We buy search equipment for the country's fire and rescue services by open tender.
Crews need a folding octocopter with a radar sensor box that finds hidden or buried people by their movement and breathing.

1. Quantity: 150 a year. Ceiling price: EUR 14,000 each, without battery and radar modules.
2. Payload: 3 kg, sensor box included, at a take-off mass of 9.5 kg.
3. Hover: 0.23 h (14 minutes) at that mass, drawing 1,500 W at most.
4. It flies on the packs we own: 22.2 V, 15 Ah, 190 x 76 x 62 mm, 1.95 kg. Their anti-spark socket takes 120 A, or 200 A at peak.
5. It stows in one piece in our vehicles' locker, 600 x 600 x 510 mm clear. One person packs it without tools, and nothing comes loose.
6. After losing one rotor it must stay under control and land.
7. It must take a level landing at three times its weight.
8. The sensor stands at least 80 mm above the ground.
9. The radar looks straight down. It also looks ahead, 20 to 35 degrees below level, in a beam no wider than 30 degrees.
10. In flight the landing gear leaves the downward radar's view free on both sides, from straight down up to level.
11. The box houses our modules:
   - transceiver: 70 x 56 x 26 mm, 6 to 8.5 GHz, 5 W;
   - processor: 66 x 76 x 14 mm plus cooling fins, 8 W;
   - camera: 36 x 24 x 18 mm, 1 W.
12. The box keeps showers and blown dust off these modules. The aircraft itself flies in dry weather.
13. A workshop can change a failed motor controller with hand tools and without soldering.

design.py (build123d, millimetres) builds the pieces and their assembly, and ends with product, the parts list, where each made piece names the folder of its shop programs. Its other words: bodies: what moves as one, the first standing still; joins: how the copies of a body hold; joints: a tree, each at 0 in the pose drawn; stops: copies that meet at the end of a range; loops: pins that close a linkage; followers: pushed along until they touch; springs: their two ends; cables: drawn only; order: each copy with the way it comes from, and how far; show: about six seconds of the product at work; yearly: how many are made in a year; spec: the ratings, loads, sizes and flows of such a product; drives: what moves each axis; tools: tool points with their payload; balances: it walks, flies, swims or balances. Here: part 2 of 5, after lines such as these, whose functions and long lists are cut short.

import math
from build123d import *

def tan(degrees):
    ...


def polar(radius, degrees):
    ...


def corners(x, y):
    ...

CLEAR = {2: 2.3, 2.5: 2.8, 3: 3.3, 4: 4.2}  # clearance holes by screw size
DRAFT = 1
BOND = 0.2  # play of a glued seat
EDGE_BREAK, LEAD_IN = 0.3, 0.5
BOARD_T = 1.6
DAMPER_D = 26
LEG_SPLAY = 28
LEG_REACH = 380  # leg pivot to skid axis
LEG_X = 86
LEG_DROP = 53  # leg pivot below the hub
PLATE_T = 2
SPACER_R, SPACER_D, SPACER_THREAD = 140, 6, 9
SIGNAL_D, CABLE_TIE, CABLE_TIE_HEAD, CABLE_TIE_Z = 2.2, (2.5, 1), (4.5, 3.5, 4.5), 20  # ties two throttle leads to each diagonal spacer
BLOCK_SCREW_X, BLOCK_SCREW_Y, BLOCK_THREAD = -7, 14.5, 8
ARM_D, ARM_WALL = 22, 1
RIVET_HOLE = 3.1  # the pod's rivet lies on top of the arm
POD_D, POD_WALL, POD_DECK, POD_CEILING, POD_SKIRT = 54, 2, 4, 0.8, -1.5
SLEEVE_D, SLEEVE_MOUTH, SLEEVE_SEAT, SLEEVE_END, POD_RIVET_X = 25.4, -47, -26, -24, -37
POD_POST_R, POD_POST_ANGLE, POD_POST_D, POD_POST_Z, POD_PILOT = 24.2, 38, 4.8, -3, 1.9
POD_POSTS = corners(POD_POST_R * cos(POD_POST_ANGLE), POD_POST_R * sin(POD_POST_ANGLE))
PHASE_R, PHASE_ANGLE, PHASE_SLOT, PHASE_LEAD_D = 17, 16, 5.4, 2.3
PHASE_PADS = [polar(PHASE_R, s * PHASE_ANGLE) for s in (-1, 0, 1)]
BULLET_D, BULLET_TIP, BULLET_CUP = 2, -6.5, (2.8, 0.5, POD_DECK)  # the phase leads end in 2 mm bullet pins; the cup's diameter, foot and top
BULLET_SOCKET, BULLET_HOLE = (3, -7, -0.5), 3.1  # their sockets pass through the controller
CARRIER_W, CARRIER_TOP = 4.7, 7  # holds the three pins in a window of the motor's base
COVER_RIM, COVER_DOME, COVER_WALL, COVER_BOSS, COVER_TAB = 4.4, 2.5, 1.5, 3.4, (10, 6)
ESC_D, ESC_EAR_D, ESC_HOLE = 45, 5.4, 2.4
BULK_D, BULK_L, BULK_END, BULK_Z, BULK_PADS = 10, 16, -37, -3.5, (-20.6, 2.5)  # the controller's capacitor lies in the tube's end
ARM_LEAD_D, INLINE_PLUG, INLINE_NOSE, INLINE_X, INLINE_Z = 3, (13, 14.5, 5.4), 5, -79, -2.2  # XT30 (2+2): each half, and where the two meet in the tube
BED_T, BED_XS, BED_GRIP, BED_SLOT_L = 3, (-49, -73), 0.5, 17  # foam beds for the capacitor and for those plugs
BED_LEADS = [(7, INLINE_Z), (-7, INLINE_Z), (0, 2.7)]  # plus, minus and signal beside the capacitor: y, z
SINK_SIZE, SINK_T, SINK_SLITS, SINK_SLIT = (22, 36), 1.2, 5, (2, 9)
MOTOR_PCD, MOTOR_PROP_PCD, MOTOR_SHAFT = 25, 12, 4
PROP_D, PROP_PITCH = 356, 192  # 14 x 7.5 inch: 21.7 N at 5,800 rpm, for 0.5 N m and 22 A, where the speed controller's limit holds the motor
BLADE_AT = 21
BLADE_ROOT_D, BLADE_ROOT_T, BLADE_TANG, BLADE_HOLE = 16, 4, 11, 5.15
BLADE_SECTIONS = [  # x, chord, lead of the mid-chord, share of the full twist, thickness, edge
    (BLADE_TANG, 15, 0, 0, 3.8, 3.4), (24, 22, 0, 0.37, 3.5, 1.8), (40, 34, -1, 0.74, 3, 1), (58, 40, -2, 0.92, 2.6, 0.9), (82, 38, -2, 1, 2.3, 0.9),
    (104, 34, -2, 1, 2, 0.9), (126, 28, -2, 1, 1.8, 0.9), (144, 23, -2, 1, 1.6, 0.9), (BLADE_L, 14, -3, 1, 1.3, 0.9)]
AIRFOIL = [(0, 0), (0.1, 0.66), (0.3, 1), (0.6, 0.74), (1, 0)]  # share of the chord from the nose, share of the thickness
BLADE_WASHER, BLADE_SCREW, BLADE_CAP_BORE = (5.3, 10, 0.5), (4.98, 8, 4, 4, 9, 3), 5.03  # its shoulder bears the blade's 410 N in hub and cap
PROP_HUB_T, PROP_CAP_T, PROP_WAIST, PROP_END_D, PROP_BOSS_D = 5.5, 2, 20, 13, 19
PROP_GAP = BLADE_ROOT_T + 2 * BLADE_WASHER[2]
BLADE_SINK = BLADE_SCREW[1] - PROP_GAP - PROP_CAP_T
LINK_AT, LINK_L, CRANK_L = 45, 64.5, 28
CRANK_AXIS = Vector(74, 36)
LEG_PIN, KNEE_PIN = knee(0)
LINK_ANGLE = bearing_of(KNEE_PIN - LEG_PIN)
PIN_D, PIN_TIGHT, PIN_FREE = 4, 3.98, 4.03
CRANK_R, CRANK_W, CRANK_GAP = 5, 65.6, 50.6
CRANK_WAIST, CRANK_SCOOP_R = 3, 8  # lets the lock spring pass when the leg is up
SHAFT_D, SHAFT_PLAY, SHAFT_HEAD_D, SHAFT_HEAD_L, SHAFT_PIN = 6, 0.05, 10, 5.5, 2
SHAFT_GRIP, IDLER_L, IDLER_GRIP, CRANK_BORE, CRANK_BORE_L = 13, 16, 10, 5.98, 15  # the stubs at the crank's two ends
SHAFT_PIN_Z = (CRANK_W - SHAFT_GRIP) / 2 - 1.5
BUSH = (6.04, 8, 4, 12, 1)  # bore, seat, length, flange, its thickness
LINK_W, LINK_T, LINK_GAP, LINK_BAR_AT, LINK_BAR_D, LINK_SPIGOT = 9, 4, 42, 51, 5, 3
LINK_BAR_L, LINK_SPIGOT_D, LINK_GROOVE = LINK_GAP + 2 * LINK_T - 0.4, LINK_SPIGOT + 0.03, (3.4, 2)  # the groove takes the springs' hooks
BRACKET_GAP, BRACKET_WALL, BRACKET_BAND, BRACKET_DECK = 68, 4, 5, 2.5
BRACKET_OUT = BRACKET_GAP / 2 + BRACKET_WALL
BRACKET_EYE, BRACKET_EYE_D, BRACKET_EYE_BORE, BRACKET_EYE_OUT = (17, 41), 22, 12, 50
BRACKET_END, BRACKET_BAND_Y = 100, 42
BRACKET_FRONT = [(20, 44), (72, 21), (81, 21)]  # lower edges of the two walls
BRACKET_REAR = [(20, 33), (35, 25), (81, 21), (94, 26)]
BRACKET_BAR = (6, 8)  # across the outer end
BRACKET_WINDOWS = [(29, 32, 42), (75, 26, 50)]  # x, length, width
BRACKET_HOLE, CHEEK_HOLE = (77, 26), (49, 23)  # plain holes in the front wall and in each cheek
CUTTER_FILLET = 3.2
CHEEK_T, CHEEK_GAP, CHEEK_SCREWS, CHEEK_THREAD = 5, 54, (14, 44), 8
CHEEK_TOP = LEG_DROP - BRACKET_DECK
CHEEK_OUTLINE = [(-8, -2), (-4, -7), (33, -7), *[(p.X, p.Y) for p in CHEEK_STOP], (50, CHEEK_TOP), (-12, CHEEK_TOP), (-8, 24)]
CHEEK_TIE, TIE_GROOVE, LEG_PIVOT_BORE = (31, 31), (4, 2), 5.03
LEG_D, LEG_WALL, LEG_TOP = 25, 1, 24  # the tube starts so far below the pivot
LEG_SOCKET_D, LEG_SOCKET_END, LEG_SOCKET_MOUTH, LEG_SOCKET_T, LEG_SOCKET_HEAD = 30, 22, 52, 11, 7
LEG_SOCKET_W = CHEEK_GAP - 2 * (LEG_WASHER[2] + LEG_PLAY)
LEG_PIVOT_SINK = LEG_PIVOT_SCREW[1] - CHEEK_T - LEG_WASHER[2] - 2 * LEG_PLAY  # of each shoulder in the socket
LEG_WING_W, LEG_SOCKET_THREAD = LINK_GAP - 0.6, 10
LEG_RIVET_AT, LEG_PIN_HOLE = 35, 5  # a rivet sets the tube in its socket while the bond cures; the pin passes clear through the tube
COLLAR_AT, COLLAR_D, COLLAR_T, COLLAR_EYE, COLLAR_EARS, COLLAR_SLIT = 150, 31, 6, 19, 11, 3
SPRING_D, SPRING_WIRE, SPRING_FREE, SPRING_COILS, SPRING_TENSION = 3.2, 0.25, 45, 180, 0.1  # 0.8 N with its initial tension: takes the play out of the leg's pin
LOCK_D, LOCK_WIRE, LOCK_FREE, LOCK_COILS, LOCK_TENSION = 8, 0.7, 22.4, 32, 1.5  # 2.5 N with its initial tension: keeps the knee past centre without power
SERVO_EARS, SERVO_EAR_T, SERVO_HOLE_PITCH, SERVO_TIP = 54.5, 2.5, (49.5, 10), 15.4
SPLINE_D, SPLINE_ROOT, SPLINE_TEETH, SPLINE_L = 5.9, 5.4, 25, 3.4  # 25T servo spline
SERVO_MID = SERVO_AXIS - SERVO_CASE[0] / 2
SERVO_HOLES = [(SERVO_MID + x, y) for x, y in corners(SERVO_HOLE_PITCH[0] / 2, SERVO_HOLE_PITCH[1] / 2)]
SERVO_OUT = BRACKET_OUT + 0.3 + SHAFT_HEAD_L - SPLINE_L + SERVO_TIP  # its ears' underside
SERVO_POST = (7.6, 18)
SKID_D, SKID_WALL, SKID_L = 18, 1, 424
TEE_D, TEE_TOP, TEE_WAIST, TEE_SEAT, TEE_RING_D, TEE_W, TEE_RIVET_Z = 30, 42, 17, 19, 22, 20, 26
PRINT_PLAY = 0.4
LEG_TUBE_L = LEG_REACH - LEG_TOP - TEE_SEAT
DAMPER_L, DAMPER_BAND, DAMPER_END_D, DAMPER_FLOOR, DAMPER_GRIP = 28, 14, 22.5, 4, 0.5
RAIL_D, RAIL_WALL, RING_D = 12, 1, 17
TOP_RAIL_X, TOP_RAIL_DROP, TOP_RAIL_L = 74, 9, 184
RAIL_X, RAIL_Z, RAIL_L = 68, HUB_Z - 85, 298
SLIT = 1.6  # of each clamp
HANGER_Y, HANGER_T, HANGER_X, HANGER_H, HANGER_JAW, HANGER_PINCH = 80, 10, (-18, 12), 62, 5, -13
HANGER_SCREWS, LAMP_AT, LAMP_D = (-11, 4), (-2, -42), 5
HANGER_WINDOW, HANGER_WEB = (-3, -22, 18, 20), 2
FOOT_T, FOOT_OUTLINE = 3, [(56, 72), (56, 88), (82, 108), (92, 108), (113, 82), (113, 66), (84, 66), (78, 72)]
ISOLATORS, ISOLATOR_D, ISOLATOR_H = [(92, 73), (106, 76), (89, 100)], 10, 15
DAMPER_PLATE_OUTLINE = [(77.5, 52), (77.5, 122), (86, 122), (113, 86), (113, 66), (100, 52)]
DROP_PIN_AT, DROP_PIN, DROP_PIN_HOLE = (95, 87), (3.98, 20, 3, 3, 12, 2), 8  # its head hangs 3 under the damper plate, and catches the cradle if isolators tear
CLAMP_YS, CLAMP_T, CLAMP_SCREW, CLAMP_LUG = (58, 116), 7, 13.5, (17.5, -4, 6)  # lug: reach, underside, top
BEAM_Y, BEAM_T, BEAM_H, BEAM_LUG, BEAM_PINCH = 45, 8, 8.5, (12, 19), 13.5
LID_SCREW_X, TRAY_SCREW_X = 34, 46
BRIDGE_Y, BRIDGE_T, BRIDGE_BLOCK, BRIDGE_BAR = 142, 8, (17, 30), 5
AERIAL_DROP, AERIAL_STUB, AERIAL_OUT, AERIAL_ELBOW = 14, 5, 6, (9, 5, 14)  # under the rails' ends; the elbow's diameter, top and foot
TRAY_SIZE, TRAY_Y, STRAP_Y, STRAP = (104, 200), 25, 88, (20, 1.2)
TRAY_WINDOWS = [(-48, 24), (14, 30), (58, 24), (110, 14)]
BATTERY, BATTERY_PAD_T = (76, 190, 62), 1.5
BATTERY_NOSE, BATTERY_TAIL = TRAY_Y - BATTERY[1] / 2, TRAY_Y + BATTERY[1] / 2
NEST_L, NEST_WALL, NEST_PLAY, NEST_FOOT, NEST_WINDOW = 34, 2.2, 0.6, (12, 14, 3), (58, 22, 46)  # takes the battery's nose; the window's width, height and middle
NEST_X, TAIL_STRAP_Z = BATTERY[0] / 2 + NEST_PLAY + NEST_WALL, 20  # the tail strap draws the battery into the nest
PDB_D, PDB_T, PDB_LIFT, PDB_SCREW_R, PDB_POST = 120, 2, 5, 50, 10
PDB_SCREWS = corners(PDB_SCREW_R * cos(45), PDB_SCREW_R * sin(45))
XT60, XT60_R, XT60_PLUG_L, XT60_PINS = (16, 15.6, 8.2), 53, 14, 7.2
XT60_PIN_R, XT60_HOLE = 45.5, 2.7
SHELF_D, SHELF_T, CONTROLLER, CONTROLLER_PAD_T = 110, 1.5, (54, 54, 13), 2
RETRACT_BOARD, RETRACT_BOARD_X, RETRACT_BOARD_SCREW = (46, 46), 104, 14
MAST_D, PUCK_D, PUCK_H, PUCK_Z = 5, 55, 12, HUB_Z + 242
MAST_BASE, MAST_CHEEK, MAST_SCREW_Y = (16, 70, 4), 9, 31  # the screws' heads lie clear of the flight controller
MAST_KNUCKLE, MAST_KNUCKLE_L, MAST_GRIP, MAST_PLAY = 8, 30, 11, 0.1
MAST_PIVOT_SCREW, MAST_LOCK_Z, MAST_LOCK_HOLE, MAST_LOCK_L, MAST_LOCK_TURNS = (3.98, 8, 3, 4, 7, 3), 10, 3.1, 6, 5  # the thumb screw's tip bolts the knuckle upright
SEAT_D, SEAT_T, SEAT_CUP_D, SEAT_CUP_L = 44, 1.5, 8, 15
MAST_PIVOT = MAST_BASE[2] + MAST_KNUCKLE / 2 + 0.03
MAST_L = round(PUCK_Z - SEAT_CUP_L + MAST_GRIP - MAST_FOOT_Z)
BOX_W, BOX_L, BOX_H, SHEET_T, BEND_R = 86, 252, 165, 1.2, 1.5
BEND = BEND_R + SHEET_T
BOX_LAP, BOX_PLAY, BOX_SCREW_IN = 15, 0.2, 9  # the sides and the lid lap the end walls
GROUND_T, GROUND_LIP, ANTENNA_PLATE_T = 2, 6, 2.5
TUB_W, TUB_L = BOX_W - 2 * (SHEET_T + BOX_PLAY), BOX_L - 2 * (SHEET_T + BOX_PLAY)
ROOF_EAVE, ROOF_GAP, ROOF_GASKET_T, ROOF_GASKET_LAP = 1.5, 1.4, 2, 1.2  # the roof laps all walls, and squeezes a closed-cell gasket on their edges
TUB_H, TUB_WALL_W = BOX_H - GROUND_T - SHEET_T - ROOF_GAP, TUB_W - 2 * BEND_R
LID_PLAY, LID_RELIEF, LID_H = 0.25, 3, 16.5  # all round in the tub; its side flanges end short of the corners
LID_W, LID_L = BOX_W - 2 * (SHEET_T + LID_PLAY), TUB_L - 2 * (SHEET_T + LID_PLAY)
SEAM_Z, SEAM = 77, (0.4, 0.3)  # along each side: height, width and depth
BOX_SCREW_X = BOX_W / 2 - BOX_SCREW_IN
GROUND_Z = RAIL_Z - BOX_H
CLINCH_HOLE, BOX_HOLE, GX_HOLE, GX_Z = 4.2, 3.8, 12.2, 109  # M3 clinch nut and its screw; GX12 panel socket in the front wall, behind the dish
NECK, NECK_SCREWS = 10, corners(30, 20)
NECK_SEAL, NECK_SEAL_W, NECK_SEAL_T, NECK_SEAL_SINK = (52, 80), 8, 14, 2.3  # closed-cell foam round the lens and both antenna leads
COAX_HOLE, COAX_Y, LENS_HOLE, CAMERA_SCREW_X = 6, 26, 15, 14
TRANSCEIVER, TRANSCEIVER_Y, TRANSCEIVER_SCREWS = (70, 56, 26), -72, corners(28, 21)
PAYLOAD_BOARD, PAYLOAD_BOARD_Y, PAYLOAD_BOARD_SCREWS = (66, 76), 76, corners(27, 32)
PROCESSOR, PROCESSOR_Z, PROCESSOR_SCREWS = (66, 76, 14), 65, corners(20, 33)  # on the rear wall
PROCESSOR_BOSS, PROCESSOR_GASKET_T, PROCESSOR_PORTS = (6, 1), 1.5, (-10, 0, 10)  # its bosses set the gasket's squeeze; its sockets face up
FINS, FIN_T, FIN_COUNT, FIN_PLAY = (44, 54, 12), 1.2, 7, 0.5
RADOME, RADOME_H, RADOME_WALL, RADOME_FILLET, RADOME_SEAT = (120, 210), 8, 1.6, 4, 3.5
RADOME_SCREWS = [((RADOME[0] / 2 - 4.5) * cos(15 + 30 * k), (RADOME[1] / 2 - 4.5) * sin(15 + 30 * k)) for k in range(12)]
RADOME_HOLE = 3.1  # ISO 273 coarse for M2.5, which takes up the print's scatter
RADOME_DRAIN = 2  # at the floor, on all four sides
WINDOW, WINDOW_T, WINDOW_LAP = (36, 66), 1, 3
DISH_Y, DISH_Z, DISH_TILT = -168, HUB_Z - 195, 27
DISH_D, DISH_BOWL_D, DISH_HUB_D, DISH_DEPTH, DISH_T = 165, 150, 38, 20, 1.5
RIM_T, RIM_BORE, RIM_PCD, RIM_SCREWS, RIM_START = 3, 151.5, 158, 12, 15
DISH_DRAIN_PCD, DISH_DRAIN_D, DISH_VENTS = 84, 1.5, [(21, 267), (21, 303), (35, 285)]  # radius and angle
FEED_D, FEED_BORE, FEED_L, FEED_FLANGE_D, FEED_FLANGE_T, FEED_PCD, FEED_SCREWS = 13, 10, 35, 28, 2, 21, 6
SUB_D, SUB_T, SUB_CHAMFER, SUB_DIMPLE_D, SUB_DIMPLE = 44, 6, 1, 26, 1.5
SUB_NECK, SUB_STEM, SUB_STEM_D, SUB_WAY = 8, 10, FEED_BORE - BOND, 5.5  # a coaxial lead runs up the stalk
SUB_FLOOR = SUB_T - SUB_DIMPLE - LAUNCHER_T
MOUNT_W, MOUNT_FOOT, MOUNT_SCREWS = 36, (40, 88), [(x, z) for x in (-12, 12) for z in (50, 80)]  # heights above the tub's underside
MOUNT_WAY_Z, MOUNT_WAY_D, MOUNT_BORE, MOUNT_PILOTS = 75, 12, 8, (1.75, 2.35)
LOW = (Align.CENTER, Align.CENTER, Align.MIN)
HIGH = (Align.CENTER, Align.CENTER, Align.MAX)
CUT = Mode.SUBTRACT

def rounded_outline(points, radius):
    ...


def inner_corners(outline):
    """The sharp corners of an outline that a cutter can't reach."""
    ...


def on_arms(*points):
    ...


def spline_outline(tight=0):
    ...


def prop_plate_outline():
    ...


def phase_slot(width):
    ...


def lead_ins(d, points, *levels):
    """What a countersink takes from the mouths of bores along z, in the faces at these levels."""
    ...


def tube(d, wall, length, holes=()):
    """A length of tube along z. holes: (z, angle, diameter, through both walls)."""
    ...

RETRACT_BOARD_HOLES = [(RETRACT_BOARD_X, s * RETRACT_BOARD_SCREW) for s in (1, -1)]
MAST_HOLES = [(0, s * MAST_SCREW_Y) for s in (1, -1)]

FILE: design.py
def make_pin_carrier():
    """Bonded in the motor's base. The pins' cups are bonded in from below, up to a shoulder."""
    cup, _, shoulder = BULLET_CUP
    with BuildPart() as carrier:
        with BuildSketch(Plane.XY.offset(POD_CEILING)):
            add(phase_slot(CARRIER_W))
            with Locations(*PHASE_PADS):
                Circle((PHASE_LEAD_D + 0.1) / 2, mode=CUT)
        extrude(amount=CARRIER_TOP - POD_CEILING)
        with Locations(*[(p.X, p.Y, shoulder) for p in PHASE_PADS]):
            Cylinder((cup + BOND) / 2, shoulder, align=HIGH, mode=CUT)
    return carrier.part


def cover_dome(inset):
    """The cover's body, so far inside its skin. The rim lies on z = 0."""
    r, edge, crown = POD_D / 2 - inset, inset - COVER_RIM, inset - COVER_RIM - COVER_DOME
    with BuildPart() as dome:
        with BuildSketch(Plane.XZ) as half:
            with BuildLine():
                Polyline((0, crown), (0, 0), (r, 0), (r - 0.2, edge))
                TangentArc((0, crown), (r - 0.2, edge), tangent=(1, 0))
            make_face()
            fillet(half.vertices().sort_by(Axis.X)[-2], 2.2 - inset)
        revolve(axis=Axis.Z)
    return dome.part


def make_pod_cover():
    deep = COVER_RIM + COVER_DOME
    with BuildPart() as cover:
        add(cover_dome(0))
        add(cover_dome(COVER_WALL), mode=CUT)
        with Locations(*POD_POSTS):
            Cone(POD_POST_D / 2 + 1.1, POD_POST_D / 2 + 1, deep, align=HIGH)
        add(cover_dome(0), mode=Mode.INTERSECT)
        for x, y in POD_POSTS:  # seats for the screw heads, open to the rim
            with BuildSketch(Plane.XY.offset(-COVER_BOSS)):
                SlotCenterPoint((1.1 * x, 1.1 * y), (x, y), POD_POST_D - 0.2)
            extrude(amount=-deep, mode=CUT)
        with Locations(*POD_POSTS):
            Cylinder(ESC_HOLE / 2, deep, align=HIGH, mode=CUT)
        with BuildSketch(Plane.XY.offset(-COVER_RIM)):  # a tab closes the sleeve's end
            with Locations((SLEEVE_END + COVER_WALL / 2, 0)):
                Rectangle(2 * COVER_WALL, COVER_TAB[0])
        extrude(amount=COVER_RIM - COVER_TAB[1], taper=DRAFT)
        with BuildSketch(Plane.XZ):  # clears the sleeve
            Polygon((SLEEVE_END + 0.2, 0), (-POD_D, 0), (-POD_D, -deep), (SLEEVE_END + 0.2 + deep * tan(DRAFT), -deep), align=None)
        extrude(amount=SLEEVE_D, both=True, mode=CUT)
    return cover.part


def make_speed_controller():
    with BuildPart() as board:
        with BuildSketch() as outline:
            Circle(ESC_D / 2)
            with Locations(*POD_POSTS):
                Circle(ESC_EAR_D / 2)
            fillet(inner_corners(outline), 1.5)
            with Locations(*POD_POSTS):
                Circle(ESC_HOLE / 2, mode=CUT)
            with Locations(*PHASE_PADS):
                Circle(BULLET_HOLE / 2, mode=CUT)
        extrude(amount=BOARD_T)
    return board.part


def make_capacitor_bed():
    """Lies across the tube: x is the pod's y, and y its z. The round seat grips the capacitor, and the slot the plugs."""
    with BuildPart() as bed:
        with BuildSketch():
            Circle((ARM_D + BED_GRIP) / 2 - ARM_WALL)
            with Locations((0, BULK_Z)):
                Circle((BULK_D - BED_GRIP) / 2, mode=CUT)
            with Locations((0, INLINE_Z)):
                SlotOverall(BED_SLOT_L, INLINE_PLUG[2] - BED_GRIP, mode=CUT)
            with Locations(BED_LEADS[2]):
                SlotCenterPoint((0, -SIGNAL_D / 2), (0, 0), SIGNAL_D, mode=CUT)
        extrude(amount=BED_T)
    return bed.part


def make_heat_sink():
    with BuildPart() as sink:
        with BuildSketch():
            RectangleRounded(*SINK_SIZE, 1)
            with GridLocations(2 * SINK_SLIT[0], SINK_SIZE[1], SINK_SLITS - 1, 2):
                SlotOverall(2 * SINK_SLIT[1], SINK_SLIT[0], rotation=90, mode=CUT)
        extrude(amount=SINK_T)
    return sink.part


# ======== Propeller ========
def blade_twist(x, share):
    """Slope of the chord for a constant pitch."""
    return share * PROP_PITCH / (2 * math.pi * (x + BLADE_AT))


def blade(hand):
    """Pivot on z, span along x; the nose is toward +y on the blade that turns anticlockwise. Blades are weighed, and paired within 0.02 g."""
    with BuildPart() as part:
        for x, chord, lead, share, thickness, edge in BLADE_SECTIONS:
            slope = blade_twist(x, share)
            spot = lambda u, height: (lead + chord * (0.5 - u), height + slope * chord * (0.5 - u))
            back = [spot(u, edge / 2 + (thickness - edge) * h) for u, h in AIRFOIL]
            with BuildSketch(Plane.YZ.offset(x)):
                with BuildLine():
                    Spline(*back)
                    Polyline(back[-1], spot(1, -edge / 2), spot(0, -edge / 2), back[0])
                make_face()
        loft()
        with BuildSketch():
            Circle(BLADE_ROOT_D / 2)
            Rectangle(BLADE_TANG, BLADE_ROOT_D, align=(Align.MIN, Align.CENTER))
            Circle(BLADE_HOLE / 2, mode=CUT)
        extrude(amount=BLADE_ROOT_T / 2, both=True)
        if hand < 0:
            mirror(about=Plane.XZ, mode=Mode.REPLACE)
    return part.part


def make_blade_ccw():
    return blade(1)


def make_blade_cw():
    return blade(-1)


BLADE_PIVOTS = [(BLADE_AT, 0), (-BLADE_AT, 0)]
PROP_SCREWS = [(0, MOTOR_PROP_PCD / 2), (0, -MOTOR_PROP_PCD / 2)]


def make_prop_hub():
    with BuildPart() as hub:
        extrude(prop_plate_outline(), PROP_HUB_T)
        Cylinder(PROP_BOSS_D / 2, PROP_HUB_T + PROP_GAP, align=LOW)
        Hole(PIN_FREE / 2)  # pilot on the motor's shaft
        add(lead_ins(PIN_FREE, [(0, 0)], 0), mode=CUT)
        with Locations(*PROP_SCREWS):
            Hole(CLEAR[3] / 2)
        with Locations(*[(x, y, PROP_HUB_T) for x, y in BLADE_PIVOTS]):
            CounterBoreHole(4 / 2, 5 / 2, BLADE_SINK)
    return hub.part


def make_prop_cap():
    with BuildPart() as cap:
        with BuildSketch():
            add(prop_plate_outline())
            with Locations(*PROP_SCREWS):
                Circle(CLEAR[3] / 2, mode=CUT)
            with Locations(*BLADE_PIVOTS):
                Circle(BLADE_CAP_BORE / 2, mode=CUT)
        extrude(amount=PROP_CAP_T)
    return cap.part


# ======== Retracting legs ========
def retract_bracket(rear):
    """rear: the way along z in which the servo sits."""
    post_top, inner = SERVO_OUT - SERVO_EAR_T, BRACKET_EYE[0] - BRACKET_EYE_D / 2
    posts = [(CRANK_AXIS.X + SERVO_MID + s * SERVO_HOLE_PITCH[0] / 2, CRANK_AXIS.Y) for s in (1, -1)]
    with BuildPart() as bracket:
        for side in (1, -1):
            levels = [(BRACKET_REAR if side == rear else BRACKET_FRONT, 0, BRACKET_OUT), ([(BRACKET_EYE[0], BRACKET_BAND_Y)], BRACKET_OUT, BRACKET_OUT + BRACKET_BAND)]
            for lower_edge, start, end in levels:
                with BuildSketch(Plane.XY.offset(side * start)) as wall:
                    Polygon((inner, LEG_DROP), (inner, BRACKET_EYE[1]), *lower_edge, (BRACKET_END, BRACKET_BAND_Y), (BRACKET_END, LEG_DROP), align=None)
                    with Locations(BRACKET_EYE):
                        Circle(BRACKET_EYE_D / 2)
                    if side == rear and start:
                        with Locations(*posts):
                            RectangleRounded(*SERVO_POST, 2)
                    fillet(inner_corners(wall), CUTTER_FILLET)
                extrude(amount=side * (end - start))
            with BuildSketch():
                with Locations(BRACKET_EYE):
                    Circle(BRACKET_EYE_D / 2)
            extrude(amount=side * BRACKET_EYE_OUT)
        with BuildSketch():
            with Locations(*posts):
                RectangleRounded(*SERVO_POST, 2)
        extrude(amount=rear * post_top)
        with Locations((0, LEG_DROP - BRACKET_BAR[1], 0)):  # the channel
            Box(3 * BRACKET_END, LEG_DROP, BRACKET_GAP, align=(Align.CENTER, Align.MAX, Align.CENTER), mode=CUT)
        with BuildSketch(Plane.XZ.offset(-CHEEK_TOP)):
            with Locations((BRACKET_END - BRACKET_BAR[0], 0)):
                RectangleRounded(2 * BRACKET_END, BRACKET_GAP, 5.5, align=(Align.MAX, Align.CENTER))
        extrude(amount=LEG_DROP, mode=CUT)
        with BuildSketch(Plane.XZ.offset(-LEG_DROP)):
            for x, length, width in BRACKET_WINDOWS:
                with Locations((x, 0)):
                    RectangleRounded(length, width, 5.5)
            with Locations(*[(x, s * (CHEEK_GAP + CHEEK_T) / 2) for x in CHEEK_SCREWS for s in (1, -1)]):
                Circle(CLEAR[2.5] / 2)
            with Locations((SPACER_R - LEG_X, 0)):
                Circle(CLEAR[3] / 2)
        extrude(amount=BRACKET_DECK, mode=CUT)
        with Locations(BRACKET_EYE):
            Cylinder(BRACKET_EYE_BORE / 2, 2 * BRACKET_EYE_OUT, mode=CUT)
        with Locations(CRANK_AXIS):
            Cylinder(BUSH[1] / 2, 2 * BRACKET_EYE_OUT, mode=CUT)
        with Locations((*BRACKET_HOLE, -rear * BRACKET_OUT)):
            Cylinder(CLEAR[3] / 2, 2 * BRACKET_WALL, mode=CUT)
        with Locations(*[(CRANK_AXIS.X + x, CRANK_AXIS.Y + y, rear * post_top) for x, y in SERVO_HOLES]):
            Cylinder(3 / 2, 2 * BLOCK_THREAD, mode=CUT)
    return bracket.part


def make_left_bracket():
    return retract_bracket(-1)


def make_right_bracket():
    return retract_bracket(1)


CHEEK_EYE = (TOP_RAIL_X - LEG_X, LEG_DROP - TOP_RAIL_DROP)


def make_pivot_cheek():
    with BuildPart() as cheek:
        with BuildSketch() as outline:
            Polygon(*CHEEK_OUTLINE, align=None)
            with Locations(CHEEK_EYE):
                Circle(RING_D / 2)
            fillet(inner_corners(outline), CUTTER_FILLET)
            Circle(LEG_PIVOT_BORE / 2, mode=CUT)
            with Locations(CHEEK_EYE):
                Circle((RAIL_D + BOND) / 2, mode=CUT)
            with Locations(CHEEK_TIE, CHEEK_HOLE):
                Circle(CLEAR[3] / 2, mode=CUT)
        extrude(amount=CHEEK_T / 2, both=True)
        for d, centre in ((LEG_PIVOT_BORE, (0, 0)), (RAIL_D + BOND, CHEEK_EYE)):
            add(lead_ins(d, [centre], CHEEK_T / 2, -CHEEK_T / 2), mode=CUT)
        with Locations(*[(x, CHEEK_TOP) for x in CHEEK_SCREWS]):
            Cylinder(2.5 / 2, 2 * CHEEK_THREAD, rotation=(90, 0, 0), mode=CUT)
    return cheek.part


def make_cheek_tie():
    with BuildPart() as tie:
        Cylinder(SPACER_D / 2, CHEEK_GAP, align=LOW)
        chamfer(tie.edges().filter_by(GeomType.CIRCLE), EDGE_BREAK)
        with Locations((0, 0, 0), (0, 0, CHEEK_GAP)):
            Cylinder(3 / 2, 2 * SPACER_THREAD, mode=CUT)
        with Locations((0, 0, CHEEK_GAP / 2)):  # for the lock spring's hook
            Cylinder(SPACER_D, TIE_GROOVE[1], mode=CUT)
            Cylinder(TIE_GROOVE[0] / 2, TIE_GROOVE[1])
    return tie.part


def make_crank():
    with BuildPart() as crank:
        with BuildSketch():
            SlotCenterPoint((CRANK_L / 2, 0), (0, 0), 2 * CRANK_R)
        extrude(amount=CRANK_W / 2, both=True)
        with Locations((CRANK_R + 1, 0)):
            Box(2 * CRANK_L, 4 * CRANK_R, CRANK_GAP, align=(Align.MIN, Align.CENTER, Align.CENTER), mode=CUT)
        with Locations(*[(0, s * (CRANK_WAIST / 2 + CRANK_SCOOP_R)) for s in (1, -1)]):
            Cylinder(CRANK_SCOOP_R, CRANK_L, rotation=(0, 90, 0), mode=CUT)
        with Locations((0, 0, CRANK_W / 2), (0, 0, -CRANK_W / 2)):
            Cylinder(CRANK_BORE / 2, 2 * CRANK_BORE_L, mode=CUT)
        add(lead_ins(CRANK_BORE, [(0, 0)], CRANK_W / 2, -CRANK_W / 2), mode=CUT)
        with Locations((CRANK_L, 0)):
            Hole(PIN_TIGHT / 2)
        with Locations((0, 0, SHAFT_PIN_Z)):
            Cylinder(SHAFT_PIN / 2, 4 * CRANK_R, rotation=(90, 0, 0), mode=CUT)
    return crank.part


SHAFT_NECK = BRACKET_OUT + 0.3  # where the head begins
SHAFT_TIP = CRANK_W / 2 - SHAFT_GRIP
SPLINE_HOLE_D, SPLINE_HOLE_L = 5.3, SPLINE_L + 0.6


def make_crank_shaft():
    with BuildPart() as shaft:
        with Locations((0, 0, SHAFT_NECK)):
            Cylinder((SHAFT_D - SHAFT_PLAY) / 2, SHAFT_NECK - SHAFT_TIP, align=HIGH)
            Cylinder(SHAFT_HEAD_D / 2, SHAFT_HEAD_L, align=LOW)
        rims = shaft.edges().filter_by(GeomType.CIRCLE).sort_by(Axis.Z)
        chamfer([rims[0], rims[-1]], LEAD_IN)
        with BuildSketch(Plane.XY.offset(SHAFT_NECK + SHAFT_HEAD_L)):
            add(spline_outline())
        extrude(amount=-SPLINE_L, mode=CUT)
        with Locations((0, 0, SHAFT_NECK + SHAFT_HEAD_L)):  # room for the broach's chips
            Cylinder(SPLINE_HOLE_D / 2, SPLINE_HOLE_L, align=HIGH, mode=CUT)
        with Locations((0, 0, SHAFT_PIN_Z)):
            Cylinder(SHAFT_PIN / 2, SHAFT_HEAD_D, rotation=(90, 0, 0), mode=CUT)
    return shaft.part


def make_link_arm():
    with BuildPart() as arm:
        with BuildSketch():
            SlotCenterPoint((LINK_L / 2, 0), (0, 0), LINK_W)
            with Locations((0, 0), (LINK_L, 0)):
                Circle(PIN_FREE / 2, mode=CUT)
            with Locations((LINK_BAR_AT, 0)):
                Circle(LINK_SPIGOT / 2, mode=CUT)
        extrude(amount=LINK_T / 2, both=True)
        add(lead_ins(PIN_FREE, [(0, 0), (LINK_L, 0)], LINK_T / 2, -LINK_T / 2), mode=CUT)
    return arm.part


def make_link_bar():
    with BuildPart() as bar:
        Cylinder(LINK_SPIGOT_D / 2, LINK_BAR_L)
        chamfer(bar.edges().filter_by(GeomType.CIRCLE), EDGE_BREAK)
        Cylinder(LINK_BAR_D / 2, LINK_GAP)
        Cylinder(LINK_BAR_D, LINK_GROOVE[1], mode=CUT)
        Cylinder(LINK_GROOVE[0] / 2, LINK_GROOVE[1])
    return bar.part


def make_leg_socket():
    """The pivot is y; the leg hangs along -z."""
    with BuildPart() as socket:
        with Locations((0, 0, LEG_SOCKET_T / 2)):
            Box(LEG_SOCKET_T, LEG_SOCKET_W, LEG_SOCKET_T / 2 + LEG_SOCKET_HEAD, align=HIGH)
        Box(LEG_SOCKET_T, LEG_WING_W, LEG_SOCKET_END, align=HIGH)
        with BuildSketch(Plane.XY.offset(-LEG_SOCKET_END)) as section:
            Circle(LEG_SOCKET_D / 2)
            Rectangle(LEG_SOCKET_T, LEG_WING_W)
            fillet(inner_corners(section), 5.5)
        extrude(amount=LEG_SOCKET_END - LEG_SOCKET_MOUTH)
        with Locations((0, 0, -LEG_TOP)):
            Cylinder((LEG_D + BOND) / 2, LEG_SOCKET_MOUTH, align=HIGH, mode=CUT)
        chamfer(socket.edges().filter_by(GeomType.CIRCLE).group_by(Axis.Z)[0].sort_by(SortBy.LENGTH)[-1], 0.4)
        with Locations((0, 0, -LINK_AT)):
            Cylinder(PIN_TIGHT / 2, LEG_SOCKET_W, rotation=(90, 0, 0), mode=CUT)
        with Locations((0, LEG_SOCKET_W / 2), (0, -LEG_SOCKET_W / 2)):
            Cylinder(5 / 2, 2 * LEG_PIVOT_SINK, rotation=(90, 0, 0), mode=CUT)
            Cylinder(4 / 2, 2 * (LEG_PIVOT_SINK + LEG_SOCKET_THREAD), rotation=(90, 0, 0), mode=CUT)
        with Locations((0, 0, -LEG_RIVET_AT)):
            Cylinder(RIVET_HOLE / 2, LEG_SOCKET_D, rotation=(0, -90, 0), align=LOW, mode=CUT)
    return socket.part


LEG_TUBE_HOLES = [(LEG_REACH - TEE_SEAT - LINK_AT, 90, LEG_PIN_HOLE, True), (LEG_REACH - TEE_SEAT - LEG_RIVET_AT, 180, RIVET_HOLE, False), (TEE_RIVET_Z - TEE_SEAT, 90, RIVET_HOLE, False)]
SKID_HOLES = [(SKID_L / 2, 90, RIVET_HOLE, False)]


def make_leg_tube():
    return tube(LEG_D, LEG_WALL, LEG_TUBE_L, LEG_TUBE_HOLES)


def make_skid_tube():
    return tube(SKID_D, SKID_WALL, SKID_L, SKID_HOLES)


def make_spring_collar():
    with BuildPart() as collar:
        with BuildSketch() as outline:
            Circle(COLLAR_D / 2)
            RectangleRounded(COLLAR_EYE + 3.5, COLLAR_EARS, 1, align=(Align.MIN, Align.CENTER))
            fillet(inner_corners(outline), CUTTER_FILLET)
            Circle(LEG_D / 2, mode=CUT)
            Rectangle(COLLAR_D, COLLAR_SLIT, align=(Align.MIN, Align.CENTER), mode=CUT)
        extrude(amount=COLLAR_T / 2, both=True)
        add(lead_ins(LEG_D, [(0, 0)], COLLAR_T / 2), mode=CUT)
        for way, size in ((1, CLEAR[2.5]), (-1, 2.5)):
            with BuildSketch(Plane.XZ):
                with Locations((COLLAR_EYE, 0)):
                    Circle(size / 2)
            extrude(amount=way * COLLAR_EARS, mode=CUT)
    return collar.part


SPRING_FROM = Vector(COLLAR_EYE, -COLLAR_AT).rotate(Axis.Z, LEG_SPLAY)  # on the collar's screw
SPRING_TO = LEG_PIN + polar(LINK_BAR_AT, LINK_ANGLE)  # in the link bar's groove
LOCK_FROM = Vector(CHEEK_TIE)
SPRING_HOOKS, LOCK_HOOKS = (4.1, 2.6), (3.1, 2.6)  # from each anchor to the coil
SPRING_L = round((SPRING_TO - SPRING_FROM).length - sum(SPRING_HOOKS), 1)
LOCK_L = round((SPRING_TO - LOCK_FROM).length - sum(LOCK_HOOKS), 1)


def make_leg_spring():
    return tube(SPRING_D, SPRING_WIRE, SPRING_L)


def make_lock_spring():
    return tube(LOCK_D, LOCK_WIRE, LOCK_L)

def make_tee_joint():
    """The skid runs along y; the leg comes in from +z. One rivet sets the leg; the other, in the cup's floor, centres the skid."""
    with BuildPart() as tee:
        with Locations((0, 0, TEE_WAIST)):
            Cylinder(TEE_D / 2, TEE_TOP - TEE_WAIST, align=LOW)
        with BuildSketch(Plane.XZ):
            Circle(TEE_RING_D / 2)
            Rectangle(TEE_RING_D, TEE_WAIST, align=(Align.CENTER, Align.MIN))
        extrude(amount=TEE_W / 2, both=True)
        with Locations((0, 0, TEE_SEAT)):
            Cylinder((LEG_D + BOND) / 2, TEE_TOP, align=LOW, mode=CUT)
        Cylinder((SKID_D + BOND) / 2, TEE_D, rotation=(90, 0, 0), mode=CUT)
        add(lead_ins(LEG_D + BOND, [(0, 0)], TEE_TOP), mode=CUT)
        add(lead_ins(SKID_D + BOND, [(0, 0)], TEE_W / 2, -TEE_W / 2), rotation=(90, 0, 0), mode=CUT)
        with Locations((0, 0, TEE_RIVET_Z)):
            Cylinder(RIVET_HOLE / 2, TEE_D, rotation=(-90, 0, 0), align=LOW, mode=CUT)
        Cylinder(RIVET_HOLE / 2, TEE_SEAT, align=LOW, mode=CUT)
    return tee.part


def make_skid_damper():
    step = (DAMPER_L - DAMPER_BAND) / 2
    with BuildPart() as damper:
        Cylinder(DAMPER_END_D / 2, DAMPER_L, align=LOW)
        fillet(damper.edges().filter_by(GeomType.CIRCLE).sort_by(Axis.Z)[0], 3)
        with Locations((0, 0, step)):
            Cylinder(DAMPER_D / 2, DAMPER_BAND, align=LOW)
        fillet(damper.edges().filter_by(GeomType.CIRCLE).group_by(SortBy.RADIUS)[-1], 1.5)
        with Locations((0, 0, DAMPER_FLOOR)):
            Cylinder((SKID_D - DAMPER_GRIP) / 2, DAMPER_L, align=LOW, mode=CUT)
        fillet(damper.edges().group_by(Axis.Z)[-1], 0.8)
    return damper.part


# ======== Payload cradle ========
def make_upper_rail():
    return tube(RAIL_D, RAIL_WALL, TOP_RAIL_L)


def make_payload_rail():
    return tube(RAIL_D, RAIL_WALL, RAIL_L)


def make_hanger():
    """Hangs from the upper rail, whose axis is z; x is outward."""
    inner, outer = HANGER_X
    with BuildPart() as hanger:
        with BuildSketch() as outline:
            Polygon((inner, -HANGER_H), (outer, -HANGER_H), (outer, -12), (5, HANGER_JAW), (inner, HANGER_JAW), align=None)
            Circle(RING_D / 2)
            fillet(inner_corners(outline), CUTTER_FILLET)
            Circle(RAIL_D / 2, mode=CUT)
            Rectangle(-inner, SLIT, align=(Align.MAX, Align.CENTER), mode=CUT)
            with Locations(LAMP_AT):
                Circle((LAMP_D + BOND) / 2, mode=CUT)
        extrude(amount=HANGER_T / 2, both=True)
        add(lead_ins(RAIL_D, [(0, 0)], HANGER_T / 2, -HANGER_T / 2), mode=CUT)
        with BuildSketch(Plane.XY.offset(HANGER_T / 2), Plane.XY.offset(-HANGER_T / 2)):
            with Locations(HANGER_WINDOW[:2]):
                RectangleRounded(*HANGER_WINDOW[2:], CUTTER_FILLET)
        extrude(amount=(HANGER_T - HANGER_WEB) / 2, both=True, mode=CUT)
        for depth, size in ((-HANGER_JAW, CLEAR[3]), (SPACER_THREAD, 3)):
            with BuildSketch(Plane.XZ):
                with Locations((HANGER_PINCH, 0)):
                    Circle(size / 2)
            extrude(amount=depth, mode=CUT)
        with Locations(*[(x, -HANGER_H) for x in HANGER_SCREWS]):
            Cylinder(3 / 2, 2 * BLOCK_THREAD, rotation=(90, 0, 0), mode=CUT)
    return hanger.part


def about_hanger(points):
    return [(x - TOP_RAIL_X, y - HANGER_Y) for x, y in points]


def make_hanger_foot():
    with BuildPart() as foot:
        with BuildSketch():
            add(rounded_outline(about_hanger(FOOT_OUTLINE), 3))
            with Locations(*about_hanger([*ISOLATORS, DROP_PIN_AT])):
                Circle(3 / 2, mode=CUT)
            with Locations(*[(x, 0) for x in HANGER_SCREWS]):
                Circle(CLEAR[3] / 2, mode=CUT)
        extrude(amount=FOOT_T / 2, both=True)
    return foot.part


def make_damper_plate():
    with BuildPart() as plate:
        with BuildSketch():
            add(rounded_outline(about_hanger(DAMPER_PLATE_OUTLINE), 3))
            with Locations(*about_hanger(ISOLATORS + [(RAIL_X + CLAMP_SCREW, y) for y in CLAMP_YS])):
                Circle(CLEAR[3] / 2, mode=CUT)
            with Locations(*about_hanger([DROP_PIN_AT])):
                Circle(DROP_PIN_HOLE / 2, mode=CUT)
        extrude(amount=PLATE_T / 2, both=True)
    return plate.part


def make_rail_clamp():
    reach, under, top = CLAMP_LUG
    with BuildPart() as clamp:
        with BuildSketch() as outline:
            Circle(RING_D / 2)
            Polygon((0, under), (reach, under), (reach, top), (0, top), align=None)
            fillet(inner_corners(outline), CUTTER_FILLET)
            Circle(RAIL_D / 2, mode=CUT)
            Rectangle(reach, SLIT, align=(Align.MIN, Align.CENTER), mode=CUT)
        extrude(amount=CLAMP_T / 2, both=True)
        add(lead_ins(RAIL_D, [(0, 0)], CLAMP_T / 2, -CLAMP_T / 2), mode=CUT)
        for way, size in ((1, CLEAR[3]), (-1, 3)):
            with BuildSketch(Plane.XZ):
                with Locations((CLAMP_SCREW, 0)):
                    Circle(size / 2)
            extrude(amount=way * RING_D, mode=CUT)
    return clamp.part


def make_cross_beam():
    """Carries the battery tray above and the box below."""
    ends = [(RAIL_X, 0), (-RAIL_X, 0)]
    with BuildPart() as beam:
        with BuildSketch() as outline:
            Rectangle(2 * RAIL_X, BEAM_H, align=(Align.CENTER, Align.MIN))
            with Locations(*ends):
                Circle(RING_D / 2)
                Rectangle(*BEAM_LUG, align=(Align.CENTER, Align.MAX))
            fillet(inner_corners(outline), CUTTER_FILLET)
            with Locations(*ends):
                Circle(RAIL_D / 2, mode=CUT)
                Rectangle(SLIT, BEAM_LUG[1], align=(Align.CENTER, Align.MAX), mode=CUT)
        extrude(amount=BEAM_T / 2, both=True)
        add(lead_ins(RAIL_D, ends, BEAM_T / 2, -BEAM_T / 2), mode=CUT)
        for s in (1, -1):
            for way, size in ((s, CLEAR[3]), (-s, 3)):
                with BuildSketch(Plane.YZ.offset(s * RAIL_X)):
                    with Locations((-BEAM_PINCH, 0)):
                        Circle(size / 2)
                extrude(amount=way * BEAM_LUG[0] / 2, mode=CUT)
            with Locations((s * LID_SCREW_X, 0), (s * TRAY_SCREW_X, 0)):
                Cylinder(3 / 2, 2 * BEAM_H, rotation=(90, 0, 0), mode=CUT)
    return beam.part


def make_end_bridge():
    ends = [(RAIL_X, 0), (-RAIL_X, 0)]
    with BuildPart() as bridge:
        with BuildSketch() as outline:
            with Locations((0, RING_D / 2)):
                Rectangle(2 * RAIL_X, BRIDGE_BAR, align=(Align.CENTER, Align.MAX))
            with Locations(*[(x, RING_D / 2) for x, _ in ends]):
                RectangleRounded(*BRIDGE_BLOCK, 1.5, align=(Align.CENTER, Align.MAX))
            fillet(inner_corners(outline), CUTTER_FILLET)
            with Locations(*ends):
                Circle((RAIL_D + BOND) / 2, mode=CUT)
            with Locations(*[(x, -AERIAL_DROP) for x, _ in ends]):
                Circle((AERIAL_STUB + BOND) / 2, mode=CUT)
        extrude(amount=BRIDGE_T / 2, both=True)
        add(lead_ins(RAIL_D + BOND, ends, BRIDGE_T / 2, -BRIDGE_T / 2), mode=CUT)
    return bridge.part


def make_battery_tray():
    with BuildPart() as tray:
        with BuildSketch():
            RectangleRounded(*TRAY_SIZE, 8)
            for y, length in TRAY_WINDOWS:
                with Locations((0, y - TRAY_Y)):
                    RectangleRounded(BATTERY[0] - 20, length, 5, mode=CUT)
            with Locations(*[(s * (BATTERY[0] / 2 + 1.2), STRAP_Y - TRAY_Y) for s in (1, -1)]):
                SlotOverall(STRAP[0] + 5, 4, rotation=90, mode=CUT)
            with Locations(*[(x, y - TRAY_Y) for x, y in corners(TRAY_SCREW_X, BEAM_Y)]):
                Circle(CLEAR[3] / 2, mode=CUT)
        extrude(amount=PLATE_T)
    return tray.part


def make_battery_nest():
    """Stands on the tray. The battery's nose meets the wall at y = 0."""
    room = (BATTERY[0] + 2 * NEST_PLAY, NEST_L, BATTERY_PAD_T + BATTERY[2] + NEST_PLAY)
    feet = [(s * TRAY_SCREW_X, -BEAM_Y - BATTERY_NOSE) for s in (1, -1)]
    corner = (Align.CENTER, Align.MIN, Align.MIN)
    with BuildPart() as nest:
        with Locations((0, -NEST_WALL)):
            Box(2 * NEST_X, NEST_L + NEST_WALL, room[2] + NEST_WALL, align=corner)
        Box(*room, align=corner, mode=CUT)
        mouth = nest.edges().group_by(Axis.Y)[-1]
        chamfer([e for e in mouth if 1 < e.center().Z < room[2] + 0.1 and abs(e.center().X) < NEST_X - 0.1], 1.4)
        with BuildSketch():
            with Locations(*feet):
                RectangleRounded(*NEST_FOOT[:2], 1)
                Circle(CLEAR[3] / 2 + 0.1, mode=CUT)
        extrude(amount=NEST_FOOT[2])
        with BuildSketch(Plane.XZ):
            with Locations((0, NEST_WINDOW[2])):
                RectangleRounded(*NEST_WINDOW[:2], 5)
        extrude(amount=NEST_WALL, mode=CUT)
        with Locations((0, -NEST_WALL, TAIL_STRAP_Z)):  # a loop for the tail strap
            Box(STRAP[0], 2 * NEST_WALL, STRAP[0] + 3 * NEST_WALL, align=(Align.CENTER, Align.MAX, Align.CENTER))
            Box(STRAP[0], NEST_WALL, STRAP[0] + NEST_WALL, align=(Align.CENTER, Align.MAX, Align.CENTER), mode=CUT)
    return nest.part


def make_battery_pad():
    with BuildPart() as pad:
        with BuildSketch():
            RectangleRounded(BATTERY[0] - 4, BATTERY[1] - 4, 6)
            RectangleRounded(BATTERY[0] - 20, BATTERY[1] - 20, 4, mode=CUT)
        extrude(amount=BATTERY_PAD_T)
    return pad.part


# ======== Hub electronics ========
def drilled_sheet(outline, thickness, holes, d):
    with BuildPart() as sheet:
        with BuildSketch():
            add(outline)
            if holes:
                with Locations(*holes):
                    Circle(d / 2, mode=CUT)
        extrude(amount=thickness)
    return sheet.part


XT60_HOLES = on_arms((XT60_PIN_R, XT60_PINS / 2), (XT60_PIN_R, -XT60_PINS / 2))


def make_distribution_board():
    with BuildPart() as board:
        Cylinder(PDB_D / 2, PDB_T, align=LOW)
        for holes, d in ((PDB_SCREWS, 3.2), (XT60_HOLES, XT60_HOLE)):
            with Locations(*holes):
                Hole(d / 2)
    return board.part


def make_board_cover():
    return drilled_sheet(Circle(SHELF_D / 2), SHELF_T, PDB_SCREWS, CLEAR[3])


def make_controller_pad():
    return drilled_sheet(RectangleRounded(CONTROLLER[0] - 4, CONTROLLER[1] - 4, 4), CONTROLLER_PAD_T, [], 0)


def make_retract_board():
    return drilled_sheet(RectangleRounded(*RETRACT_BOARD, 3), BOARD_T, [(0, y) for _, y in RETRACT_BOARD_HOLES], 3.2)


def make_payload_board():
    return drilled_sheet(RectangleRounded(*PAYLOAD_BOARD, 3), BOARD_T, PAYLOAD_BOARD_SCREWS, 3.2)


# ======== Mast ========
def make_mast_base():
    """Its one cheek carries the pivot screw and, above it, the thumb screw."""
    width, length, floor = MAST_BASE
    with BuildPart() as base:
        with BuildSketch(Plane.YZ) as side:
            Rectangle(length, floor, align=(Align.CENTER, Align.MIN))
            Rectangle(MAST_CHEEK, MAST_PIVOT + MAST_LOCK_Z + MAST_CHEEK / 2, align=(Align.CENTER, Align.MIN))
            fillet(side.vertices().group_by(Axis.Y)[-1], 3)
            fillet(inner_corners(side), CUTTER_FILLET)
        extrude(amount=width / 2, both=True)
        with Locations(((width - MAST_KNUCKLE) / 2, 0, floor)):
            Box(width, length, length, align=LOW, mode=CUT)
        with Locations((0, 0, MAST_PIVOT), (0, 0, MAST_PIVOT + MAST_LOCK_Z)):
            Cylinder(3 / 2, width, rotation=(0, 90, 0), mode=CUT)
        with Locations(*MAST_HOLES):
            Hole(3 / 2)
    return base.part


def make_mast_knuckle():
    """Its square heel stands on the base when the mast is up, and its side when it is folded."""
    half = MAST_KNUCKLE / 2
    with BuildPart() as knuckle:
        with BuildSketch(Plane.YZ) as side:
            with Locations((0, -half)):
                Rectangle(MAST_KNUCKLE, MAST_KNUCKLE_L, align=(Align.CENTER, Align.MIN))
            fillet(side.vertices().group_by(Axis.Y)[0].sort_by(Axis.X)[-1], half)
            Circle(PIN_FREE / 2, mode=CUT)
            with Locations((0, MAST_LOCK_Z)):
                Circle(MAST_LOCK_HOLE / 2, mode=CUT)
        extrude(amount=half - MAST_PLAY / 2, both=True)
        with Locations((0, 0, MAST_KNUCKLE_L - half)):
            Hole((MAST_D + BOND) / 2, MAST_GRIP)
        add(lead_ins(MAST_D + BOND, [(0, 0)], MAST_KNUCKLE_L - half), mode=CUT)
    return knuckle.part


def make_mast_rod():
    with BuildPart() as rod:
        Cylinder(MAST_D / 2, MAST_L, align=LOW)
    return rod.part


def make_puck_seat():
    with BuildPart() as seat:
        Cylinder(SEAT_CUP_D / 2, SEAT_CUP_L, align=LOW)
        chamfer(seat.edges().filter_by(GeomType.CIRCLE).sort_by(Axis.Z)[0], LEAD_IN)
        with Locations((0, 0, SEAT_CUP_L)):
            Cylinder(SEAT_D / 2, SEAT_T, align=HIGH)
        Cylinder((MAST_D + BOND) / 2, MAST_GRIP, align=LOW, mode=CUT)
    return seat.part


# ======== Sensor box ========
def channel(width, length, height, wall, floor_holes, end_holes):
    """Sheet with both ends folded up toward +z, `wall` wide. floor_holes: (x, y, d); end_holes: (end, x, z, d)."""
    with BuildPart() as part:
        with BuildSketch(Plane.YZ):
            RectangleRounded(length, 2 * height, BEND, align=(Align.CENTER, Align.MIN))
            with Locations((0, SHEET_T)):
                RectangleRounded(length - 2 * SHEET_T, 2 * height, BEND_R, align=(Align.CENTER, Align.MIN), mode=CUT)
            Rectangle(length, height, align=(Align.CENTER, Align.MIN), mode=Mode.INTERSECT)
        extrude(amount=wall / 2, both=True)
        Box(width, length - 2 * BEND, SHEET_T, align=LOW)
        for x, y, d in floor_holes:
            with Locations((x, y)):
                Cylinder(d / 2, 2 * SHEET_T, mode=CUT)
        for end, x, z, d in end_holes:
            with Locations((x, end * length / 2, z)):
                Cylinder(d / 2, 2 * BEND, rotation=(90, 0, 0), mode=CUT)
    return part.part


TRANSCEIVER_HOLES = [(x, y + TRANSCEIVER_Y) for x, y in TRANSCEIVER_SCREWS]
PAYLOAD_BOARD_HOLES = [(x, y + PAYLOAD_BOARD_Y) for x, y in PAYLOAD_BOARD_SCREWS]
CAMERA_HOLES = [(CAMERA_SCREW_X, 0), (-CAMERA_SCREW_X, 0)]
SIGHT_HOLES = [(0, 0, LENS_HOLE), (0, COAX_Y, COAX_HOLE), (0, -COAX_Y, COAX_HOLE)]
FIN_WINDOW = (FINS[0] + 2 * FIN_PLAY, FINS[1] + 2 * FIN_PLAY, 1)  # width, height, corner; before the processor goes in, the driver reaches the dish mount's screws through it
FLOOR_HOLES = SIGHT_HOLES + [(x, y, CLEAR[3]) for x, y in NECK_SCREWS + TRANSCEIVER_HOLES + PAYLOAD_BOARD_HOLES + CAMERA_HOLES]
LID_HOLES = corners(LID_SCREW_X, BEAM_Y)
LID = (LID_W - 2 * BEND, LID_L, LID_H, LID_W - 2 * BEND, [(x, y, CLEAR[3]) for x, y in LID_HOLES],
       [(end, x, BOX_SCREW_IN + ROOF_GAP, CLINCH_HOLE) for x, end in corners(BOX_SCREW_X, 1)])
TUB = (TUB_W, TUB_L, TUB_H, TUB_WALL_W, FLOOR_HOLES,
       [(end, x, z, d) for x, end in corners(BOX_SCREW_X, 1) for z, d in ((BOX_SCREW_IN, CLINCH_HOLE), (TUB_H - BOX_SCREW_IN, BOX_HOLE))]
       + [(-1, x, z, CLEAR[3]) for x, z in MOUNT_SCREWS] + [(-1, 0, MOUNT_WAY_Z, MOUNT_WAY_D), (-1, 0, GX_Z, GX_HOLE)] + [(1, x, PROCESSOR_Z + z, CLEAR[3]) for x, z in PROCESSOR_SCREWS])
LID_FLANGE_L = LID_L - 2 * (BEND + LID_RELIEF)
SIDE = (TUB_H, BOX_L, BOX_LAP, TUB_H, [], [(end, x, BOX_SCREW_IN, BOX_HOLE) for x, end in corners(TUB_H / 2 - BOX_SCREW_IN, 1)])


def make_box_lid():
    """The tub hangs on its two ends; its two side flanges carry that load to the beams."""
    ends, sides = channel(*LID), channel(LID_FLANGE_L, LID_W, LID_H, LID_FLANGE_L, [], [])
    with BuildPart() as lid:
        add(sides, rotation=(0, 0, 90))
        Box(LID_W - 2 * BEND, LID_L, SHEET_T, align=LOW, mode=CUT)
        add(ends)
    return lid.part


def make_box_roof():
    return drilled_sheet(RectangleRounded(BOX_W + 2 * ROOF_EAVE, BOX_L + 2 * ROOF_EAVE, BEND + ROOF_EAVE), SHEET_T, LID_HOLES, CLEAR[3])


def make_roof_gasket():
    with BuildPart() as gasket:
        with BuildSketch():
            RectangleRounded(BOX_W + 2 * ROOF_GASKET_LAP, BOX_L + 2 * ROOF_GASKET_LAP, BEND + ROOF_GASKET_LAP)
            RectangleRounded(LID_W - 2 * LID_PLAY, LID_L - 2 * LID_PLAY, 0.5, mode=CUT)
        extrude(amount=ROOF_GASKET_T)
    return gasket.part


def make_processor_gasket():
    return drilled_sheet(RectangleRounded(*PROCESSOR[:2], 3) - RectangleRounded(*FIN_WINDOW), PROCESSOR_GASKET_T, PROCESSOR_SCREWS, PROCESSOR_BOSS[0] + 0.2)


def make_neck_seal():
    with BuildPart() as seal:
        with BuildSketch():
            RectangleRounded(*NECK_SEAL, 2 * NECK_SEAL_W)
            offset(amount=-NECK_SEAL_W, mode=CUT)
        extrude(amount=NECK_SEAL_T)
    return seal.part


def make_box_tub():
    sheet = channel(*TUB)
    with BuildPart() as tub:
        add(sheet)
        with BuildSketch(Plane.XZ):
            with Locations((0, PROCESSOR_Z)):
                RectangleRounded(*FIN_WINDOW)
        extrude(amount=-TUB_L, mode=CUT)
    return tub.part


def make_box_side():
    sheet = channel(*SIDE)
    with BuildPart() as side:
        add(sheet)
        chamfer(side.faces().group_by(Axis.Z)[-1].edges(), EDGE_BREAK)
        with Locations((SEAM_Z - TUB_H / 2, 0)):
            Box(SEAM[0], BOX_L - 2 * BEND, SEAM[1], align=LOW, mode=CUT)
    return side.part


def make_ground_plate():
    with BuildPart() as plate:
        with BuildSketch():
            with Locations((0, GROUND_LIP / 2)):
                RectangleRounded(BOX_W, TUB_L + GROUND_LIP, 1.5)
            for x, y, d in FLOOR_HOLES:
                with Locations((x, y)):
                    Circle(d / 2, mode=CUT)
        extrude(amount=GROUND_T)
    return plate.part


def make_antenna_plate():
    with BuildPart() as plate:
        with BuildSketch():
            Ellipse(RADOME[0] / 2, RADOME[1] / 2)
            for x, y, d in SIGHT_HOLES + [(x, y, CLEAR[3]) for x, y in NECK_SCREWS] + [(x, y, 2.5) for x, y in RADOME_SCREWS]:
                with Locations((x, y)):
                    Circle(d / 2, mode=CUT)
        extrude(amount=ANTENNA_PLATE_T)
    return plate.part


def make_radome():
    """The rim lies on z = 0, the face at +z."""
    a, b = RADOME[0] / 2, RADOME[1] / 2
    with BuildPart() as radome:
        with BuildSketch():
            Ellipse(a, b)
        extrude(amount=RADOME_H)
        fillet(radome.edges().group_by(Axis.Z)[-1], RADOME_FILLET)
        with BuildSketch():
            Ellipse(a - RADOME_FILLET, b - RADOME_FILLET)
            with Locations(*RADOME_SCREWS):
                Circle(4.5, mode=CUT)
        extrude(amount=RADOME_H - RADOME_WALL, mode=CUT)
        with BuildSketch(Plane.XY.offset(RADOME_H - RADOME_WALL - WINDOW_T)):  # ledge for the window
            Ellipse(WINDOW[0] / 2 + 2, WINDOW[1] / 2 + 2)
        extrude(amount=WINDOW_T)
        with BuildSketch(Plane.XY.offset(RADOME_H - WINDOW_T)):
            Ellipse((WINDOW[0] + PRINT_PLAY) / 2, (WINDOW[1] + PRINT_PLAY) / 2)
        extrude(amount=WINDOW_T, mode=CUT)
        with BuildSketch():
            Ellipse(WINDOW[0] / 2 - WINDOW_LAP, WINDOW[1] / 2 - WINDOW_LAP)
            with Locations(*RADOME_SCREWS):
                Circle(RADOME_HOLE / 2)
        extrude(amount=RADOME_H, mode=CUT)
        with BuildSketch(Plane.XY.offset(RADOME_SEAT)):
            for x, y in RADOME_SCREWS:
                SlotCenterPoint((1.05 * x, 1.05 * y), (x, y), 5.4)
        extrude(amount=RADOME_H, mode=CUT)
        for r, angle in ((a, 0), (b, 90), (a, 180), (b, 270)):
            with BuildSketch(Plane(polar(r, angle) + (0, 0, RADOME_H - RADOME_WALL - RADOME_DRAIN / 2 + 0.1), z_dir=polar(1, angle))):
                Circle(RADOME_DRAIN / 2)
            extrude(amount=-RADOME_FILLET - 1, mode=CUT)
    return radome.part


def make_camera_window():
    return drilled_sheet(Ellipse(WINDOW[0] / 2, WINDOW[1] / 2), WINDOW_T, [], 0)


def dish_face(steps=8):
    """The reflecting face, from the hub's edge to the rim: a parabola."""
    inner, outer = DISH_HUB_D / 2, DISH_BOWL_D / 2
    radii = [inner + (outer - inner) * k / steps for k in range(steps + 1)]
    return [(r, DISH_DEPTH * (r**2 - inner**2) / (outer**2 - inner**2)) for r in radii]


RIM_HOLES = [polar(RIM_PCD / 2, RIM_START + 360 * k / RIM_SCREWS) for k in range(RIM_SCREWS)]
DRAIN_HOLES = [polar(DISH_DRAIN_PCD / 2, RIM_START + 360 * k / RIM_SCREWS) for k in range(RIM_SCREWS)] + [polar(*vent) for vent in DISH_VENTS]
FEED_HOLES = [polar(FEED_PCD / 2, 360 * k / FEED_SCREWS) for k in range(FEED_SCREWS)]


def make_dish():
    face = dish_face()
    back = [(r, z - DISH_T * math.hypot(1, (z2 - z1) / (r2 - r1))) for (r, z), (r1, z1), (r2, z2) in zip(face[1:-1], face, face[2:])]
    back = [(face[0][0], -DISH_T), *back, (face[-1][0] + 0.2, DISH_DEPTH - DISH_T)]
    with BuildPart() as dish:
        with BuildSketch(Plane.XZ):
            with BuildLine():
                Spline(*face)
                Spline(*back)
                Polyline(face[0], (FEED_BORE / 2, 0), (FEED_BORE / 2, -DISH_T), back[0])
                Polyline(face[-1], (DISH_D / 2, DISH_DEPTH), (DISH_D / 2, DISH_DEPTH - DISH_T), back[-1])
            make_face()
        revolve(axis=Axis.Z)
        for holes, d in ((RIM_HOLES, CLEAR[2]), (DRAIN_HOLES, DISH_DRAIN_D), (FEED_HOLES, ESC_HOLE)):
            with Locations(*holes):
                Hole(d / 2)
    return dish.part


def make_rim_ring():
    return drilled_sheet(Circle(DISH_D / 2) - Circle(RIM_BORE / 2), RIM_T, RIM_HOLES, 2)


def make_feed_tube():
    with BuildPart() as feed:
        Cylinder(FEED_FLANGE_D / 2, FEED_FLANGE_T, align=LOW)
        Cylinder(FEED_D / 2, FEED_L, align=LOW)
        Hole(FEED_BORE / 2)
        with Locations(*FEED_HOLES):
            Hole(ESC_HOLE / 2)
    return feed.part


def make_subreflector():
    """Holds the feed antenna near the dish's focus: the rim's path is out by a fifth of a wave, or 0.6 dB. The ring round the antenna is plated, and widens its reflector."""
    with BuildPart() as sub:
        Cylinder(SUB_D / 2, SUB_T, align=LOW)
        chamfer(sub.edges().filter_by(GeomType.CIRCLE), SUB_CHAMFER)
        Cylinder(FEED_D / 2, SUB_NECK, align=HIGH)
        Cylinder(SUB_STEM_D / 2, SUB_NECK + SUB_STEM, align=HIGH)
        chamfer(sub.edges().filter_by(GeomType.CIRCLE).sort_by(Axis.Z)[0], LEAD_IN)
        with Locations((0, 0, SUB_T)):
            CounterBoreHole(SUB_WAY / 2, SUB_DIMPLE_D / 2, SUB_T - SUB_FLOOR)
    return sub.part


DISH = Pos(0, DISH_Y, DISH_Z) * Rot(90 + DISH_TILT, 0, 0) * Pos(0, 0, -DISH_DEPTH)  # the dish's hub, z along the beam
MOUNT = Pos(0, -TUB_L / 2, GROUND_Z + GROUND_T)  # the foot of the tub's front wall


def make_dish_mount():
    hub = MOUNT.inverse() * DISH * Pos(0, 0, -DISH_T)
    top, bottom = [(hub * Pos(0, s * (DISH_HUB_D / 2 - 1), 0)).position for s in (1, -1)]
    with BuildPart() as mount:
        with BuildSketch(Plane.YZ):
            Polygon((0, MOUNT_FOOT[0]), (0, MOUNT_FOOT[1]), (-14, MOUNT_FOOT[1]), (top.Y, top.Z), (bottom.Y, bottom.Z), (-8, MOUNT_FOOT[0]), align=None)
        extrude(amount=MOUNT_W / 2, both=True)
        with Locations(hub):
            Cylinder(MOUNT_BORE / 2, MOUNT_W, align=HIGH, mode=CUT)
            with Locations(*FEED_HOLES):
                Cylinder(MOUNT_PILOTS[0] / 2, 8, align=HIGH, mode=CUT)
        with BuildSketch(Plane.XZ):
            with Locations(*MOUNT_SCREWS):
                Circle(MOUNT_PILOTS[1] / 2)
        extrude(amount=9.5, mode=CUT)
    return mount.part
